**Hand-over note: cold plate for a 500 W server processor**

The customer builds liquid-cooled compute servers and needs a cold plate: a sealed block that sits on the processor, with coolant entering and leaving by two hoses. Their air coolers can't hold the new 500 W parts. They want 1,500 a year.

**Cooling.** The coolant is 25% propylene glycol at 0.75 l/min, entering at up to 45 °C. At 500 W the contact face must stay within 20 K of the inlet. No aluminium may touch the coolant.

**Pressure.** 6 bar working, and every plate proved at 18 bar.

**Socket.** LGA2011-3, narrow pattern: four M4 posts on 56 x 94 mm, centred on the processor. The lid is 46 mm square. The socket kit's four equal sprung screws press with up to 600 N in all; they have 5 mm shoulders and springs 8 mm across.

**Hoses.** 10 mm bore, held by clamps up to 7 mm wide. The ports are to be G1/4 (ISO 228) with a flat sealing face, because some sites fit their own connectors with studs up to 7 mm long.

**Room and mass.** The board keeps a 130 mm square clear, centred on the processor. The plate with its hose connections may stand 45 mm above the lid; hoses can bend above that. Mass at most 850 g.

**Handling.** A technician swaps the plate with hand tools, lifting it straight up. It must bear a 100 N push on a corner or on a hose connection.

**Looks.** The server's lid has a window. The top should look finished and show at a glance that this is a heat exchanger.

**Cost.** Works cost of 150 euros or less.

**Our shop.** Machining, turning, sawing, presswork, sheet cutting and bending, fin making, welding, soldering, furnace brazing, plating, painting and polishing, with suppliers for castings, forgings, extrusions, seals and fasteners.

## Design

**What 500 W and 18 bar ask for**

At 0.75 l/min the coolant carries about 50 W/K (0.0127 kg/s x 3.95 kJ/kg K), so it warms by 10 K. Half of that counts against the mean contact temperature, which leaves about 15 K of the 20 K for the metal and the channel walls.

At 18 bar, a coolant room large enough for a 46 mm lid is pushed apart by at least 3.8 kN (1.8 x 46²). The socket adds 600 N, or 150 N at each post.

**Fine channels, because coarse ones run too hot**

Aluminium is barred from the coolant, so I choose copper for its conductivity.

Milled channels 1 mm wide between 1 mm walls would be the simple answer. Twenty-two of them, 3.4 mm deep and 45 mm long, offer 0.0077 m². Even at 2,400 W/m² K, which favours such short channels, that is 18 W/K, or some 27 K at 500 W. They lose.

Skived fins 0.25 mm thick with 0.35 mm gaps give 67 x 2 x 3.4 x 45 = 20,500 mm² of wall. At about 5,300 W/m² K and a fin efficiency of 0.72 the walls take 6 to 7 K. The 3.1 mm floor takes 2 K. With half the coolant's rise the total is about 14 K, an estimate still to be tested.

**Feeding the channels from the middle**

Coolant could run from one end of the fins to the other, but then the warm end lies over the processor too. I bring it in through a slot 13 mm wide that crosses the channels at mid-length, so the coldest coolant lands over the processor's middle and leaves both ways.

It gathers in a trough round the fins, 6 mm wide at the channel ends, with a gutter 1 mm deep in the roof. A 12 x 4 mm riser takes it up to the outlet. I expect each fed channel to get 0.9 to 1.2 times the mean flow, also to be tested.

**Brazed layers instead of a screwed lid**

A lid with a gasket and screws round its rim could be opened for cleaning. But the fin room is 57 x 53 mm, and a 2.5 mm floor held only at its edge would see about 250 MPa at 18 bar (0.31 x 1.8 x 53² / 2.5²). Copper that has been through a brazing furnace yields near 60 MPa.

So the floor must be tied to the roof. The fin tips are brazed to it, and two ribs 2 mm wide, each interrupted by the inlet slot, come down from it and are brazed to the floor. If no tip took, the ribs would leave bays of 16.8 mm and about 41 MPa in the floor (1.8 x 16.8² / (2 x 2.5²)).

Three copper layers follow: fin base, flow plate and cover. Skiving needs a surface with no walls round it, so the walls belong to the flow plate. The base's flange is 64 x 60 mm, not square, so it seats only with its fins across the slot.

**Ports on top**

Ports in the side would let the hoses leave low. A G1/4 thread is 13.16 mm across, though, and the flow plate and cover are 11 mm thick together. Making them 17 mm thick adds about 340 g over an 82 x 77 mm block, which breaks the 850 g limit.

The ports therefore go through the cover, 21 mm apart. The cover is 5.5 mm thick, and a spigot under each port adds 1.5 mm, for 7 mm of thread. The spigots hang 0.5 mm clear of the plenum walls, which keeps the threads away from the braze.

**Barbs and seals**

Each barb is turned from 17 mm hexagon bar in 304 stainless and stands 20 mm high. Its shoulder stops on the cover. A 13 x 1.2 mm EPDM O-ring sits in a gland 0.95 mm deep in that shoulder, squeezed by 21%.

At 3 N m the clamp force is about 1,140 N. The shoulder seats on roughly 36 mm², so the copper sees 31 MPa.

**A steel frame to reach the posts**

The copper could spread out to the posts itself. Its blank would grow from 82 x 84 mm to about 82 x 104 mm, nearly a quarter more copper, and another post pattern would need a new flow plate. A frame of 2.5 mm S355 steel takes the load instead, so that only the frame would change.

Its longest lever, from a load hole to the nearest copper screw, is 17 mm. With 150 N and about 16 mm of steel beside the screw hole, the stress is about 155 MPa against a yield of 355 MPa.

Four M5 button-head screws pass up through the frame into the flow plate. Their heads end 5.25 mm below the copper's seating face and the contact face lies at 6.5 mm, so they clear it by 1.25 mm. The load holes lie outside the copper, and an 8 mm spring clears it by a nominal 0.9 mm at the tightest.

**The face seen through the window**

The cover is polished, and its stepped edge leaves part of the flow plate open. There I saw 36 grooves, 0.5 mm wide at a 1.3 mm pitch. These fins are dry and there for the look; the wet channels lie beneath. Where a groove crosses the gutter, 1.5 mm of roof remains.

**Making 1,500 a year**

The cost aim rules out forging and stamping dies, which 1,500 plates a year would not pay off. The flow plate and cover are milled from 10 mm copper plate on both sides, which asks for round inside corners. The fin base is milled with a raised pad, skived slightly tall, then cut to height. Fin tips and roof are each held within 0.02 mm, so that a 0.05 mm silver-copper foil closes every joint.

The frame is laser cut, drilled, rebated, tumbled and painted. O-rings and screws are bought.

**Order of assembly**

1. Stack fin base, foil, flow plate, foil and cover on jig pins, with the ports already tapped and painted with stop-off. Braze in vacuum.
2. Prove at 18 bar. Plug the ports, skim the contact face, tap the corner holes and polish the top. Flush and dry.
3. Fit the O-rings and barbs with thread locker, and prove the plate again at 18 bar.
4. Pass the frame over the base from below and fit its four screws, also with thread locker.

**Check against the brief**

- **Within 20 K at 500 W:** to be tested; estimate 14 K as a mean. At the channel ends the coolant has its full rise, which makes about 19 K (10 + 7 + 2), or 20 K at 0.9 times the mean flow. How far the copper evens this out must be worked out before release.
- **No aluminium in the coolant:** met; it touches copper, stainless, braze alloy, EPDM and thread locker.
- **6 bar working, 18 bar proof:** to be tested on every plate, first as a brazed stack and again with the barbs fitted. A leak-test at 9 bar would take the barbs' seals to only half the proof pressure. The full 18 bar lifts each barb with at most 410 N (1.8 x 0.785 x 17²) against its clamp force of 1,140 N. Without the fin tips, the 41 MPa in the floor holds only where the ribs are unbroken; the stress at their 13 mm gap under the slot is still to be calculated. The ribs alone would not hold the 1.5 mm roof over the gutter. That place relies on the fin tips being brazed.
- **Socket:** met, with holes of 5.5 mm on 56 x 94 mm, a 50 mm square contact face over the 46 mm lid and room for the springs. Play of 0.25 mm at the load holes and 0.25 mm at the M5 screws can together bring a spring 0.5 mm nearer to the copper's rear lug. A lug 0.5 mm longer would clear it by only 0.4 mm and could touch it; this one leaves 0.4 mm even then (0.9 - 0.25 - 0.25).
- **Hoses and ports:** met; 10 mm hose, 11.8 mm of barb above the collar for a 7 mm clamp (20 - 8.2), G1/4 threaded 7 mm deep. Fittings with 12 mm studs won't fit.
- **130 mm square:** met; the farthest edge is 57.5 mm from the processor's centre, against 65 mm.
- **45 mm height:** met at 37.5 mm.
- **850 g:** met at about 740 g.
- **100 N push:** to be tested. On a barb's tip it gives about 25 MPa in the stud's neck.
- **Swap with hand tools:** met; hose clamps and four screws reached from above, then a straight lift.
- **Looks:** met by the polished cover and open fins, at the price of extra sawing and a thinner roof.
- **150 euros:** not costed, so not shown; machining, skiving, brazing and bought parts have to be priced first. The absence of dies and a single brazing run serve it.

The weakest spot in handling is the M5 thread in soft copper. The shortest engages over 3.5 mm, and I estimate that it strips at 1,150 N. The screws are set to 0.6 N m, about 600 N, against an estimated 400 N in service with prying. The usual M5 torque would strip them, so a torque driver is required.

design.py (build123d, millimetres) builds the pieces and their assembly, and ends with product, the parts list, where each made piece names the folder of its shop programs. Its other words: bodies: what moves as one, the first standing still; joins: how the copies of a body hold; order: each copy with the way it comes from, and how far; stands: false if it is held, hung or bolted down; mounted: what a wall, door or bench holds; prop: only held or worked on; part_of: the larger machine; yearly: how many are made in a year; spec: the ratings, loads, sizes and flows of such a product; tools: tool points with their payload.

FILE: design.py
"""Copper microchannel CPU cold plate: three brazed copper layers, two hose barbs and a steel mounting plate.

Coolant enters the front barb, drops into a slot across the skived fins, splits toward both ends of the channels,
gathers in a trough round them and rises to the rear barb. The fins that the stepped cover leaves open stay dry:
they are cut in the roof of the wetted channels. The mounting plate is the load frame: four like sprung screws press it
down on the socket's pattern, and it draws the copper onto the processor. They, paste, hoses and clamps belong to the server.
"""
from math import radians, sqrt, tan

from build123d import *


def oblong(x0, y0, x1, y1, radius):
    return [(x0, y0, radius), (x1, y0, radius), (x1, y1, radius), (x0, y1, radius)]


def centred(length, width, radius, x=0, y=0):
    return oblong(x - length / 2, y - width / 2, x + length / 2, y + width / 2, radius)


# Socket: Intel LGA2011-3 with the narrow ILM, whose four M4 posts stand on 56 x 94 round the processor
# Load holes, fins, pedestal and processor share its middle.
SOCKET_X, SOCKET_Y, SOCKET_L, SOCKET_W = -2, 1, 56, 94
SOCKET = (SOCKET_X, SOCKET_Y)
LOAD_HOLES = [(SOCKET_X + i * SOCKET_L / 2, SOCKET_Y + j * SOCKET_W / 2) for j in (-1, 1) for i in (-1, 1)]
LOAD_D = 5.5  # clears a screw's shoulder of 5

# Copper body. Heights count from the top of the mounting plate; an outline lists x, y and radius of each corner.
HALF_L, HALF_W, CORNER = 41, 38.5, 4
BODY_T, COVER_T = 5.5, 5.5
INSIDE_R, EDGE = 2.5, 0.35
BOSS_X, BOSS_Y = 29.5, -40
LUG_X0, LUG_X1, LUG_Y = -32, -21.5, 43.5  # the lug clears a load screw's spring of 8 by 0.9
BAY_X, BAY_Y, SHELF_X0, SHELF_X, SHELF_Y = -21, 33, -28, -1.5, -28.5
SIDES = [(BOSS_X, -HALF_W, INSIDE_R), (BOSS_X + 2, BOSS_Y, 1), (HALF_L - CORNER, BOSS_Y, 0), (HALF_L, BOSS_Y + CORNER, 0),
         (HALF_L, HALF_W - CORNER, 0), (HALF_L - CORNER, HALF_W, 0),
         (LUG_X1, HALF_W, INSIDE_R), (LUG_X1 - 1, LUG_Y, 3), (LUG_X0 + 3, LUG_Y, 4), (LUG_X0, LUG_Y - 3, 0)]
NOSE = [(LUG_X0, HALF_W - 1, INSIDE_R), (CORNER - HALF_L, HALF_W - 1, 0), (-HALF_L, 32.5, 0),
        (-HALF_L, CORNER - HALF_W, 0), (CORNER - HALF_L, -HALF_W, 0)]
STEP = [(BAY_X, 19.5, 1.5), (-10.5, 8.5, INSIDE_R), (-10.5, -8, 6), (-5.5, -18.5, 6), (-5.5, -25.5, 0.6)]
BODY = SIDES + NOSE
COVER = SIDES + [(LUG_X0, BAY_Y, 0.8), (BAY_X, BAY_Y, INSIDE_R), *STEP, (SHELF_X, SHELF_Y + 0.5, 3), (SHELF_X, -HALF_W, 0)]
BEVEL, BOSS_BEVEL, BEVEL_OFF, BEVEL_END = 1.2, 0.8, 1, 27.5  # on the cover's front and rear edges and its boss; each runs out in a cone
BOSS_TIP = (HALF_L - CORNER + BEVEL_OFF * tan(radians(22.5)), BOSS_Y - BEVEL_OFF)
BEVELS = [(BEVEL, (BEVEL_END, -HALF_W - BEVEL_OFF), (SHELF_X - 3, -HALF_W - BEVEL_OFF)),
          (BEVEL, (LUG_X1 + 4, HALF_W + BEVEL_OFF), (BEVEL_END, HALF_W + BEVEL_OFF)),
          (BOSS_BEVEL, (BOSS_TIP[0] + 2 * CORNER, BOSS_TIP[1] + 2 * CORNER), BOSS_TIP), (BOSS_BEVEL, BOSS_TIP, (BOSS_X + 2, BOSS_TIP[1]))]
REVEAL_X0, REVEAL_X1, REVEAL_Z, REVEAL_W, REVEAL_DEPTH = -35, 27.5, 1.5, 2, 1.5  # groove along the front face

SCREW_D, SCREW_L, SHORT_SCREW_L, SCREW_X, SCREW_Y = 5, 8, 6, 34, 33  # M5 from below, tapped in the flow plate
CORNER_D, CORNER_MOUTH = 5.2, 6.2  # the tap runs out in the cover's holes
COVER_HOLES, NOSE_HOLE = [(SCREW_X, -SCREW_Y), (SCREW_X, SCREW_Y), (-27, 38)], (-SCREW_X, -SCREW_Y)
SCREWS = [*COVER_HOLES, NOSE_HOLE]
JIG_D, JIG_MOUTH, JIG_X = 3, 3.8, -37.5  # for the pins of the brazing jig
JIG_HOLES = [(JIG_X, y) for y in (-28, 23, 31.5)]

# Open face of the flow plate: two pockets, and a sunken field of dry fins
BAY, BAY_DEPTH = oblong(LUG_X0, 20.5, BAY_X, BAY_Y, INSIDE_R), 2.5
SHELF, SHELF_DEPTH = oblong(SHELF_X0, -HALF_W - 5, SHELF_X, SHELF_Y, INSIDE_R), 1
FIELD_X, FIELD_Y0, FIELD_Y1, FIELD_R, FIELD_DEPTH = -38.5, -27.3, 19.7, 1.2, 0.5
FIELD_NOTCH_Y, SILL = -24.8, 5  # the field clears a hole, and its level runs on over a sill into each pocket
FIELD = [(x, y, FIELD_R) for x, y, *_ in [
    (FIELD_X, FIELD_Y1), (FIELD_X, FIELD_NOTCH_Y), (-35, FIELD_NOTCH_Y), (-33, FIELD_Y0),
    (SHELF_X0, FIELD_Y0), (SHELF_X0, FIELD_Y0 - SILL), (STEP[-1][0], FIELD_Y0 - SILL), *STEP[-2::-1],
    (BAY_X, FIELD_Y1 + SILL), (LUG_X0, FIELD_Y1 + SILL), (LUG_X0, FIELD_Y1)]]
FIELD_Y = (FIELD_Y0 + FIELD_Y1) / 2
GROOVES, GROOVE_PITCH, GROOVE_W, GROOVE_DEPTH, SAW_D = 36, 1.3, 0.5, 3, 25  # the fins are 0.8 thick below their crests
VEE_W, VEE_ANGLE, VEE_DEPTH, VEE_RUN = 0.8, 60, 0.6, 7.2  # a vee along each groove and its run-outs bevels the fins to crests of 0.5
CROSS_X, CROSS_L, CROSS_W, CROSS_DEPTH = -21.5, 45, 1.5, 1

# Ports and barbs
PORT_X, INLET_Y, OUTLET_Y = 0.5, -5.5, 15.5
PORTS = [(PORT_X, INLET_Y), (PORT_X, OUTLET_Y)]
# G1/4 to ISO 228 for the short studs of cooling fittings, threaded up to the flat face on which they seal
THREAD_D, THREAD_PITCH, PORT_MOUTH, STUD_L, STUD_LEAD, NECK_D, NECK_L = 13.16, 1.337, 13.3, 6.5, 0.9, 11.1, 2
RING_D, RING_CORD, GLAND_D, GLAND_W, GLAND_DEPTH = 13, 1.2, 13.2, 1.5, 0.95  # in the barb's shoulder, squeezed 21%
HEX, HEX_D, HEX_H, HEX_CHAMFER, FACE_D, FOOT_D = 17, 18.5, 6.2, 30, 16.4, 18
COLLAR_D, COLLAR_Z = 13.8, 8.2
BARB_H, BORE, TIP_D, TIP_EDGE, ROOT_D, RIDGE_D = 20, 8.5, 10.4, 0.2, 10.6, 11.6  # for hose of 10 mm bore
RIDGES, RIDGE_Z, RIDGE_PITCH, RIDGE_BACK = 3, 10.5, 3, 0.5
CLOCKING = (12, 4)

# Wetted microchannels and their room, sealed under the flow plate
FINS, FIN_T, FIN_PITCH, FIN_H, FIN_L = 75, 0.25, 0.6, 3.5, 45  # tips and roof are milled to FIN_H from the joint face, within 0.02
FLOOR_H, FLOOR_RIM = 0.1, 0.2  # the joint face is cut below the fins' roots
FINS_W = (FINS - 1) * FIN_PITCH + FIN_T
RIB_W, LANE_W, RIB_Y = 2, 2.5, 14.5 * FIN_PITCH  # two solid ribs tie floor to roof, each in place of four fins
SIDE_TROUGH, END_TROUGH, GUTTER_W, GUTTER_DEPTH = 6, 4, 4, 1  # a gutter in the roof deepens the trough
ROOM_L, ROOM_W, ROOM_R, LAND = FIN_L + 2 * SIDE_TROUGH, round(FINS_W) + 2 * END_TROUGH, 4.5, 3.5
BASE_L, BASE_W, BASE_R = ROOM_L + 2 * LAND, ROOM_W + 2 * LAND, 7  # oblong, so that it seats only with its fins across the slot
FLANGE_T, PEDESTAL, PEDESTAL_H = 2.5, 50, 0.5
ROOF_Z, SEAT_DEPTH, SEAT_PLAY, SKIRT_WALL = 0, 0.5, 0.1, 1
ROOT_Z = ROOF_Z - FIN_H
SKIRT_Z = ROOT_Z - SEAT_DEPTH
WINDOW_PLAY = 0.3
SEAT, SKIRT, WINDOW = (centred(BASE_L + 2 * more, BASE_W + 2 * more, BASE_R + more, *SOCKET)
                       for more in (SEAT_PLAY, SKIRT_WALL, SKIRT_WALL + WINDOW_PLAY))
SLOT_W, SLOT_L, SLOT_DEPTH = 13, 43, 1.5  # each end is shut by two fins
ROOM, SLOT = centred(ROOM_L, ROOM_W, ROOM_R, *SOCKET), centred(SLOT_W, SLOT_L, ROOM_R, *SOCKET)
SPIGOT_D, SPIGOT_H = 15, 1.5  # under each port: it hangs free in its plenum, and keeps the thread away from the braze
FEED_D, RISER_L, RISER_W, PLENUM_D, PLENUM_DEPTH = 7.5, 12, 4, 16, 3
RISER_Y = SOCKET_Y + (ROOM_W - RISER_W) / 2
PLENUM = oblong(PORT_X - PLENUM_D / 2, OUTLET_Y - PLENUM_D / 2, PORT_X + PLENUM_D / 2, RISER_Y + 3, ROOM_R)

# Mounting plate
PLATE_T, PLATE_FRONT, TAB_Y, TAB_X, PLATE_LEFT, PLATE_RIGHT = 2.5, -45.5, -51, 17.5, -45, 47.5
PLATE = [(PLATE_LEFT, PLATE_FRONT, 1.2), (-38.5, PLATE_FRONT, 1.5), (-38.5, TAB_Y, 1.2), (-25.5, TAB_Y, 1.2), (-24.5, PLATE_FRONT, 3),
         (TAB_X, PLATE_FRONT, 2), (TAB_X, TAB_Y, 1.2), (33, TAB_Y, 1.2), (33.5, -45, 2), (52, -45, 2), (52, -36.5, 1.2),
         (PLATE_RIGHT, -34.5, 3), (PLATE_RIGHT, 39, 2), (54.5, 41.5, 1.2), (54.5, 49, 1.2), (33.5, 49, 2), (28.5, 53.5, 3), (23.5, 53.5, 2),
         (21, 58.5, 2), (-26, 58.5, 1.2), (-30, 52.5, 2), (-52, 52.5, 2), (-52, 41, 2), (PLATE_LEFT, 41, 2), (PLATE_LEFT, 6, 1.2),
         (-48, 4.5, 1), (-48, -18.5, 2), (PLATE_LEFT, -20.5, 2)]
OPENING = oblong(-21, 46, 18, 55, INSIDE_R)  # behind the rear bar
NOTCH = (-46.5, 0)
EARS = [(-47.5, 46.5), (47.5, -40.5), (46.5, 44)]
CUT_HOLES = {4: [NOTCH], 4.5: EARS, LOAD_D: [*LOAD_HOLES, *SCREWS]}
DRILLED = {4: [(-24, -42.5)], 2.8: [(-44.5, -10)]}
HEAD_D, HEAD_H, KEY = 9.5, 2.75, 3  # ISO 7380 M5
REBATE, REBATE_DEPTH = oblong(3, TAB_Y, TAB_X, -43.5, INSIDE_R), 1.2

CHIP_L, CHIP_W, CHIP_LID, CHIP_T = 51, 52.5, 46, 2


def outline(corners):
    """A polygon with a radius of its own at each corner."""
    with BuildSketch(mode=Mode.PRIVATE) as shape:
        Polygon(*[c[:2] for c in corners], align=None)
        for x, y, radius in corners:
            if radius:
                fillet(shape.vertices().sort_by_distance((x, y, 0))[0], radius)
    return shape.face()


def groove_spans():
    """Each open groove's y, and the two x between which it has its full depth."""
    run_out = sqrt(GROOVE_DEPTH * (SAW_D - GROOVE_DEPTH)) + 0.3
    field = outline(FIELD)
    for i in range(GROOVES):
        y = FIELD_Y + (i - (GROOVES - 1) / 2) * GROOVE_PITCH
        span = (field & Pos(0, y) * Rectangle(2 * HALF_L, 0.1)).bounding_box()
        yield y, round(span.min.X + run_out, 1), round(span.max.X - run_out, 1)


def make_fin_base():
    with BuildPart() as base:
        with BuildSketch():
            RectangleRounded(BASE_L, BASE_W, BASE_R)
        extrude(amount=-FLANGE_T)
        with BuildSketch(Plane.XY.offset(-FLANGE_T)):
            RectangleRounded(PEDESTAL, PEDESTAL, BASE_R)
        extrude(amount=-PEDESTAL_H)
        with BuildSketch():
            Rectangle(FIN_L + 2 * FLOOR_RIM, FINS_W + 2 * FLOOR_RIM)
        extrude(amount=FLOOR_H)
        with BuildSketch():
            with GridLocations(0, FIN_PITCH, 1, FINS):
                Rectangle(FIN_L, FIN_T)
        extrude(amount=FIN_H)
        with BuildSketch():
            with GridLocations(0, 2 * RIB_Y, 1, 2):
                Rectangle(BASE_L, LANE_W)
        extrude(amount=FIN_H, mode=Mode.SUBTRACT)
    return base.part


def make_flow_plate():
    top, grooves = Plane.XY.offset(BODY_T), list(groove_spans())
    with BuildPart() as plate:
        with BuildSketch():
            add(outline(BODY))
        extrude(amount=BODY_T)
        for corners, depth in ((BAY, BAY_DEPTH), (SHELF, SHELF_DEPTH)):
            with BuildSketch(top):
                add(outline(corners))
            extrude(amount=-depth, mode=Mode.SUBTRACT)
        rim = plate.faces().sort_by(Axis.Z)[-1].outer_wire().edges()
        chamfer(rim.filter_by_position(Axis.X, -HALF_L - 1, LUG_X0 - 0.1), EDGE)
        with BuildSketch(top):
            add(outline(FIELD))
        extrude(amount=-FIELD_DEPTH, mode=Mode.SUBTRACT)
        with BuildSketch(top):
            with Locations((CROSS_X, FIELD_Y)):
                SlotCenterToCenter(CROSS_L, CROSS_W, rotation=90)
        extrude(amount=-CROSS_DEPTH, mode=Mode.SUBTRACT)
        with BuildSketch(top.offset(-FIELD_DEPTH)):
            for y, x0, x1 in grooves:
                SlotCenterPoint(((x0 + x1) / 2, y), (x1 + VEE_RUN, y), VEE_W)
        extrude(amount=-VEE_DEPTH, taper=VEE_ANGLE / 2, mode=Mode.SUBTRACT)
        for y, x0, x1 in grooves:  # each groove runs out on the saw's radius
            with BuildSketch(Plane.XZ.offset(-y)):
                with Locations(((x0 + x1) / 2, BODY_T - GROOVE_DEPTH + SAW_D / 2)):
                    SlotCenterToCenter(x1 - x0, SAW_D)
        extrude(amount=GROOVE_W / 2, both=True, mode=Mode.SUBTRACT)
        with BuildSketch(Plane.XZ.offset(HALF_W)):
            with Locations(((REVEAL_X0 + REVEAL_X1) / 2, REVEAL_Z)):
                SlotCenterToCenter(REVEAL_X1 - REVEAL_X0, REVEAL_W)
        extrude(amount=-REVEAL_DEPTH, mode=Mode.SUBTRACT)
        # Skirt, seat for the fin base, fin room with its ribs, inlet slot and outlet plenum
        with BuildSketch():
            add(outline(SKIRT))
        extrude(amount=SKIRT_Z)
        with BuildSketch(Plane.XY.offset(ROOT_Z)):
            add(outline(ROOM))
            with Locations(SOCKET), GridLocations(0, 2 * RIB_Y, 1, 2):
                Rectangle(FIN_L, RIB_W, mode=Mode.SUBTRACT)
        extrude(amount=FIN_H, mode=Mode.SUBTRACT)
        for corners, z, depth in ((SEAT, SKIRT_Z, SEAT_DEPTH), (SLOT, ROOT_Z, FIN_H + SLOT_DEPTH), (PLENUM, BODY_T, -PLENUM_DEPTH)):
            with BuildSketch(Plane.XY.offset(z)):
                add(outline(corners))
            extrude(amount=depth, mode=Mode.SUBTRACT)
        with BuildSketch(Plane.XY.offset(ROOF_Z)):  # gutter
            add(outline(ROOM))
            offset(amount=-GUTTER_W, mode=Mode.SUBTRACT)
        extrude(amount=GUTTER_DEPTH, mode=Mode.SUBTRACT)
        with BuildSketch(top):  # riser from the trough to the plenum
            with Locations((PORT_X, RISER_Y)):
                SlotCenterToCenter(RISER_L - RISER_W, RISER_W)
        extrude(amount=ROOF_Z - BODY_T, mode=Mode.SUBTRACT)
        with Locations(top):
            with Locations(PORTS[0]):  # inlet plenum and feed hole
                CounterBoreHole(FEED_D / 2, PLENUM_D / 2, PLENUM_DEPTH)
            with Locations(*COVER_HOLES):
                Hole(SCREW_D / 2)
            with Locations(NOSE_HOLE):
                CounterSinkHole(SCREW_D / 2, CORNER_MOUTH / 2, counter_sink_angle=90)
            with Locations(*JIG_HOLES):
                CounterSinkHole(JIG_D / 2, JIG_MOUTH / 2, counter_sink_angle=90)
    return plate.part


def make_cover():
    top = Plane.XY.offset(COVER_T)
    with BuildPart() as cover:
        with BuildSketch():
            add(outline(COVER))
        extrude(amount=COVER_T)
        chamfer(cover.edges().group_by(Axis.Z)[-1], EDGE)
        for size, start, end in BEVELS:
            with BuildSketch(top):
                SlotCenterPoint((Vector(start) + end) / 2, end, 2 * (size + BEVEL_OFF))
            extrude(amount=-size - BEVEL_OFF / 2, taper=45, mode=Mode.SUBTRACT)
        with BuildSketch():
            with Locations(*PORTS):
                Circle(SPIGOT_D / 2)
        extrude(amount=-SPIGOT_H)
        with Locations(top):
            with Locations(*COVER_HOLES):
                CounterSinkHole(CORNER_D / 2, CORNER_MOUTH / 2, counter_sink_angle=90)
            with Locations(*PORTS):  # G1/4
                CounterSinkHole(THREAD_D / 2, PORT_MOUTH / 2, counter_sink_angle=90)
    return cover.part


def barb_profiles():
    """Diameter and height along the barb: the ridges, the collar and the hexagon's top, and the stud from its end upward."""
    drop = (HEX_D - FACE_D) / 2 * tan(radians(HEX_CHAMFER))
    ridges = [(TIP_D - 2 * TIP_EDGE, BARB_H), (TIP_D, BARB_H - TIP_EDGE)]
    for i in reversed(range(RIDGES)):
        ridges += [(RIDGE_D, RIDGE_Z + i * RIDGE_PITCH), (ROOT_D, RIDGE_Z + i * RIDGE_PITCH - RIDGE_BACK)]
    collar = [(ROOT_D, COLLAR_Z), (COLLAR_D - 2 * EDGE, COLLAR_Z), (COLLAR_D, COLLAR_Z - EDGE), (COLLAR_D, HEX_H),
              (FACE_D, HEX_H), (HEX_D, HEX_H - drop)]
    stud = [(THREAD_D - 2 * STUD_LEAD, -STUD_L), (THREAD_D, STUD_LEAD - STUD_L), (THREAD_D, -NECK_L), (NECK_D, -NECK_L), (NECK_D, 0),
            (FOOT_D, 0), (HEX_D, (HEX_D - FOOT_D) / 2)]
    return ridges, collar, stud


def make_barb():
    ridges, collar, stud = barb_profiles()
    bore = [(BORE, -STUD_L), (BORE, BARB_H - TIP_EDGE), (BORE + 2 * TIP_EDGE, BARB_H)]
    with BuildPart() as barb:
        with BuildSketch(Plane.XZ):
            Polygon(*[(d / 2, z) for d, z in bore + ridges + collar + stud[::-1]], align=None)
        revolve(axis=Axis.Z)
        with BuildSketch():
            RegularPolygon(HEX / 2, 6, major_radius=False)
        extrude(amount=BARB_H, both=True, mode=Mode.INTERSECT)
        with BuildSketch():  # gland for the O-ring
            Circle(GLAND_D / 2 + GLAND_W)
            Circle(GLAND_D / 2, mode=Mode.SUBTRACT)
        extrude(amount=GLAND_DEPTH, mode=Mode.SUBTRACT)
    return barb.part


def make_mounting_plate():
    with BuildPart() as plate:
        with BuildSketch():
            add(outline(PLATE))
            add([outline(WINDOW), outline(OPENING)], mode=Mode.SUBTRACT)
        extrude(amount=PLATE_T)
        for d, places in (*CUT_HOLES.items(), *DRILLED.items()):
            with Locations(*places):
                Hole(d / 2)
        with BuildSketch(Plane.XY.offset(PLATE_T)):
            add(outline(REBATE))
        extrude(amount=-REBATE_DEPTH, mode=Mode.SUBTRACT)
    return plate.part


def make_o_ring():
    with BuildPart() as ring:
        Torus((RING_D + RING_CORD) / 2, RING_CORD / 2)
    return ring.part


def make_screw(length=SCREW_L):
    with BuildPart() as screw:
        with BuildSketch():
            Circle(HEAD_D / 2)
        extrude(amount=HEAD_H)
        fillet(screw.edges().sort_by(Axis.Z)[-1], HEAD_H - EDGE)
        Cylinder(SCREW_D / 2, length, align=(Align.CENTER, Align.CENTER, Align.MAX))
        with BuildSketch(Plane.XY.offset(HEAD_H)):
            RegularPolygon(KEY / 2, 6, major_radius=False)
        extrude(amount=-KEY / 2, mode=Mode.SUBTRACT)
    return screw.part


def make_processor():
    with BuildPart() as chip:
        Box(CHIP_L, CHIP_W, CHIP_T, align=(Align.CENTER, Align.CENTER, Align.MIN))
        with BuildSketch(Plane.XY.offset(CHIP_T)):
            RectangleRounded(CHIP_LID, CHIP_LID, INSIDE_R)
        extrude(amount=CHIP_T)
    return chip.part


DECK = 2 * CHIP_T + PEDESTAL_H + FLANGE_T - ROOT_Z  # top of the mounting plate
TOP = DECK + BODY_T + COVER_T

if __name__ == "__main__":
    barb, ring, screw = make_barb(), make_o_ring(), make_screw()
    assembly = Compound(children=[
        Location((0, 0, DECK)) * make_flow_plate(),  # Flow plate-1
        Location((*SOCKET, DECK + ROOT_Z)) * make_fin_base(),  # Fin base-1
        Location((0, 0, DECK + BODY_T)) * make_cover(),  # Cover-1
        *[Location((x, y, TOP), (0, 0, turn)) * barb for (x, y), turn in zip(PORTS, CLOCKING)],  # Hose barb
        *[Location((x, y, TOP + GLAND_DEPTH / 2)) * ring for x, y in PORTS],  # O-ring
        Location((0, 0, DECK - PLATE_T)) * make_mounting_plate(),  # Mounting plate-1
        *[Location((x, y, DECK - PLATE_T), (180, 0, 0)) * screw for x, y in COVER_HOLES],  # Screw
        Location((*NOSE_HOLE, DECK - PLATE_T), (180, 0, 0)) * make_screw(SHORT_SCREW_L),  # Short screw-1
        Location((*SOCKET, 0)) * make_processor(),  # Processor-1
    ])

G_QUARTER = {"d": THREAD_D, "pitch": THREAD_PITCH}
product = {
    "name": "Copper microchannel CPU cold plate",
    "yearly": 1500,
    "part_of": "liquid-cooled server",
    "stands": False,
    "mounted": ["Processor-1"],  # the board's socket holds it, and takes the load screws

    "pieces": {
        # The three copper pieces are oxygen-free C10200
        "Flow plate": {"folder": "flow_plate", "material": "copper", "finish": "copper"},
        "Fin base": {"folder": "fin_base", "material": "copper", "finish": "copper"},
        "Cover": {"folder": "cover", "material": "copper", "finish": "polished copper",
                  "threads": [{"male": False, **G_QUARTER, "from": [x, y, COVER_T], "to": [x, y, -SPIGOT_H]} for x, y in PORTS]},
        # Tightened to 3 N m on its shoulder, with liquid thread locker
        "Hose barb": {"folder": "hose_barb", "material": "stainless steel 304", "finish": "polished stainless steel",
                      "threads": [{"male": True, **G_QUARTER, "from": [0, 0, -NECK_L], "to": [0, 0, -STUD_L]}]},
        "Mounting plate": {"folder": "mounting_plate", "material": "structural steel S355", "finish": "#3a3d42 paint"},
        "O-ring": {"bought": "ORING 13x1.2", "material": "rubber EPDM", "finish": "black rubber"},
        # Black stainless, with liquid thread locker; a torque driver sets 0.6 N m, half of what the shortest thread in the soft copper bears
        "Screw": {"bought": "ISO7380 M5x8", "material": "stainless steel 304", "finish": "blackened steel"},
        "Short screw": {"bought": "ISO7380 M5x6", "material": "stainless steel 304", "finish": "blackened steel"},
        "Processor": {"bought": "server processor 500 W", "prop": True, "finish": "nickel", "grams": 60},
    },
    "bodies": {"cold plate": ["Flow plate-1"]},
    # Vacuum brazed on jig pins, ribs and fin tips as well, with silver-copper foil 0.05 thick that isn't drawn
    # The stack is proved at 18 bar, plugged while it is skimmed, tapped and polished, flushed, and proved again with its barbs
    # The plate doesn't merely rest on the processor: the load screws press it on, through paste
    "joins": [["Fin base-1", "Flow plate-1", "braze"], ["Cover-1", "Flow plate-1", "braze"], ["Fin base-1", "Processor-1", "rests"]],
    "order": [
        {"group": "copper stack", "steps": [{"put": ["Fin base-1"]}, {"put": ["Flow plate-1"], "from": [0, 0, 1], "travel": 10},
                                            {"put": ["Cover-1"], "from": [0, 0, 1], "travel": 10}]},
        {"put": ["@copper stack"]},
        {"group": "inlet", "steps": [{"put": ["Hose barb-1"]}, {"put": ["O-ring-1"], "from": [0, 0, -1], "travel": 10}]},
        {"put": ["@inlet"], "from": [0, 0, 1], "travel": 10},
        {"group": "outlet", "steps": [{"put": ["Hose barb-2"]}, {"put": ["O-ring-2"], "from": [0, 0, -1], "travel": 10}]},
        {"put": ["@outlet"], "from": [0, 0, 1], "travel": 10},
        {"put": ["Mounting plate-1"], "from": [0, 0, -1], "travel": 10},
        {"put": ["Screw-1", "Screw-2", "Screw-3", "Short screw-1"], "from": [0, 0, -1], "travel": 10},
        {"put": ["Processor-1"], "from": [0, 0, -1], "travel": 10},  # in service the plate is lowered onto it
    ],
    "spec": {
        "watts": 500,
        "grams": 740,
        "mates": [["Cover-1", "G1/4"], ["Mounting plate-1", f"holes {SOCKET_L}x{SOCKET_W}"]],
        "swap": {"pull": [0, 0, 1], "grip": "Cover-1", "tools": True},
        "loop": {"of": "PG25", "lpm": 0.75, "bar": 6, "inlet": 45, "drop_bar": 0.2},
        "flows": [{"of": "PG25", "bar": 6, "in": [*PORTS[0], TOP + BARB_H - 1], "out": [*PORTS[1], TOP + BARB_H - 1]}],
        # The socket's screws clamp with up to 600 N. A hand may lean on an ear or a barb.
        "loads": [*[{"on": "Mounting plate-1", "newtons": 150, "way": [0, 0, -1], "at": [x, y, DECK]} for x, y in LOAD_HOLES],
                  {"on": "Mounting plate-1", "newtons": 100, "way": [0, 0, -1], "at": [*EARS[0], DECK]},
                  {"on": "Hose barb-1", "newtons": 100, "way": [1, 0, 0], "at": [*PORTS[0], TOP + BARB_H]},
                  {"in": "Flow plate-1", "bar": 6}],
    },
}
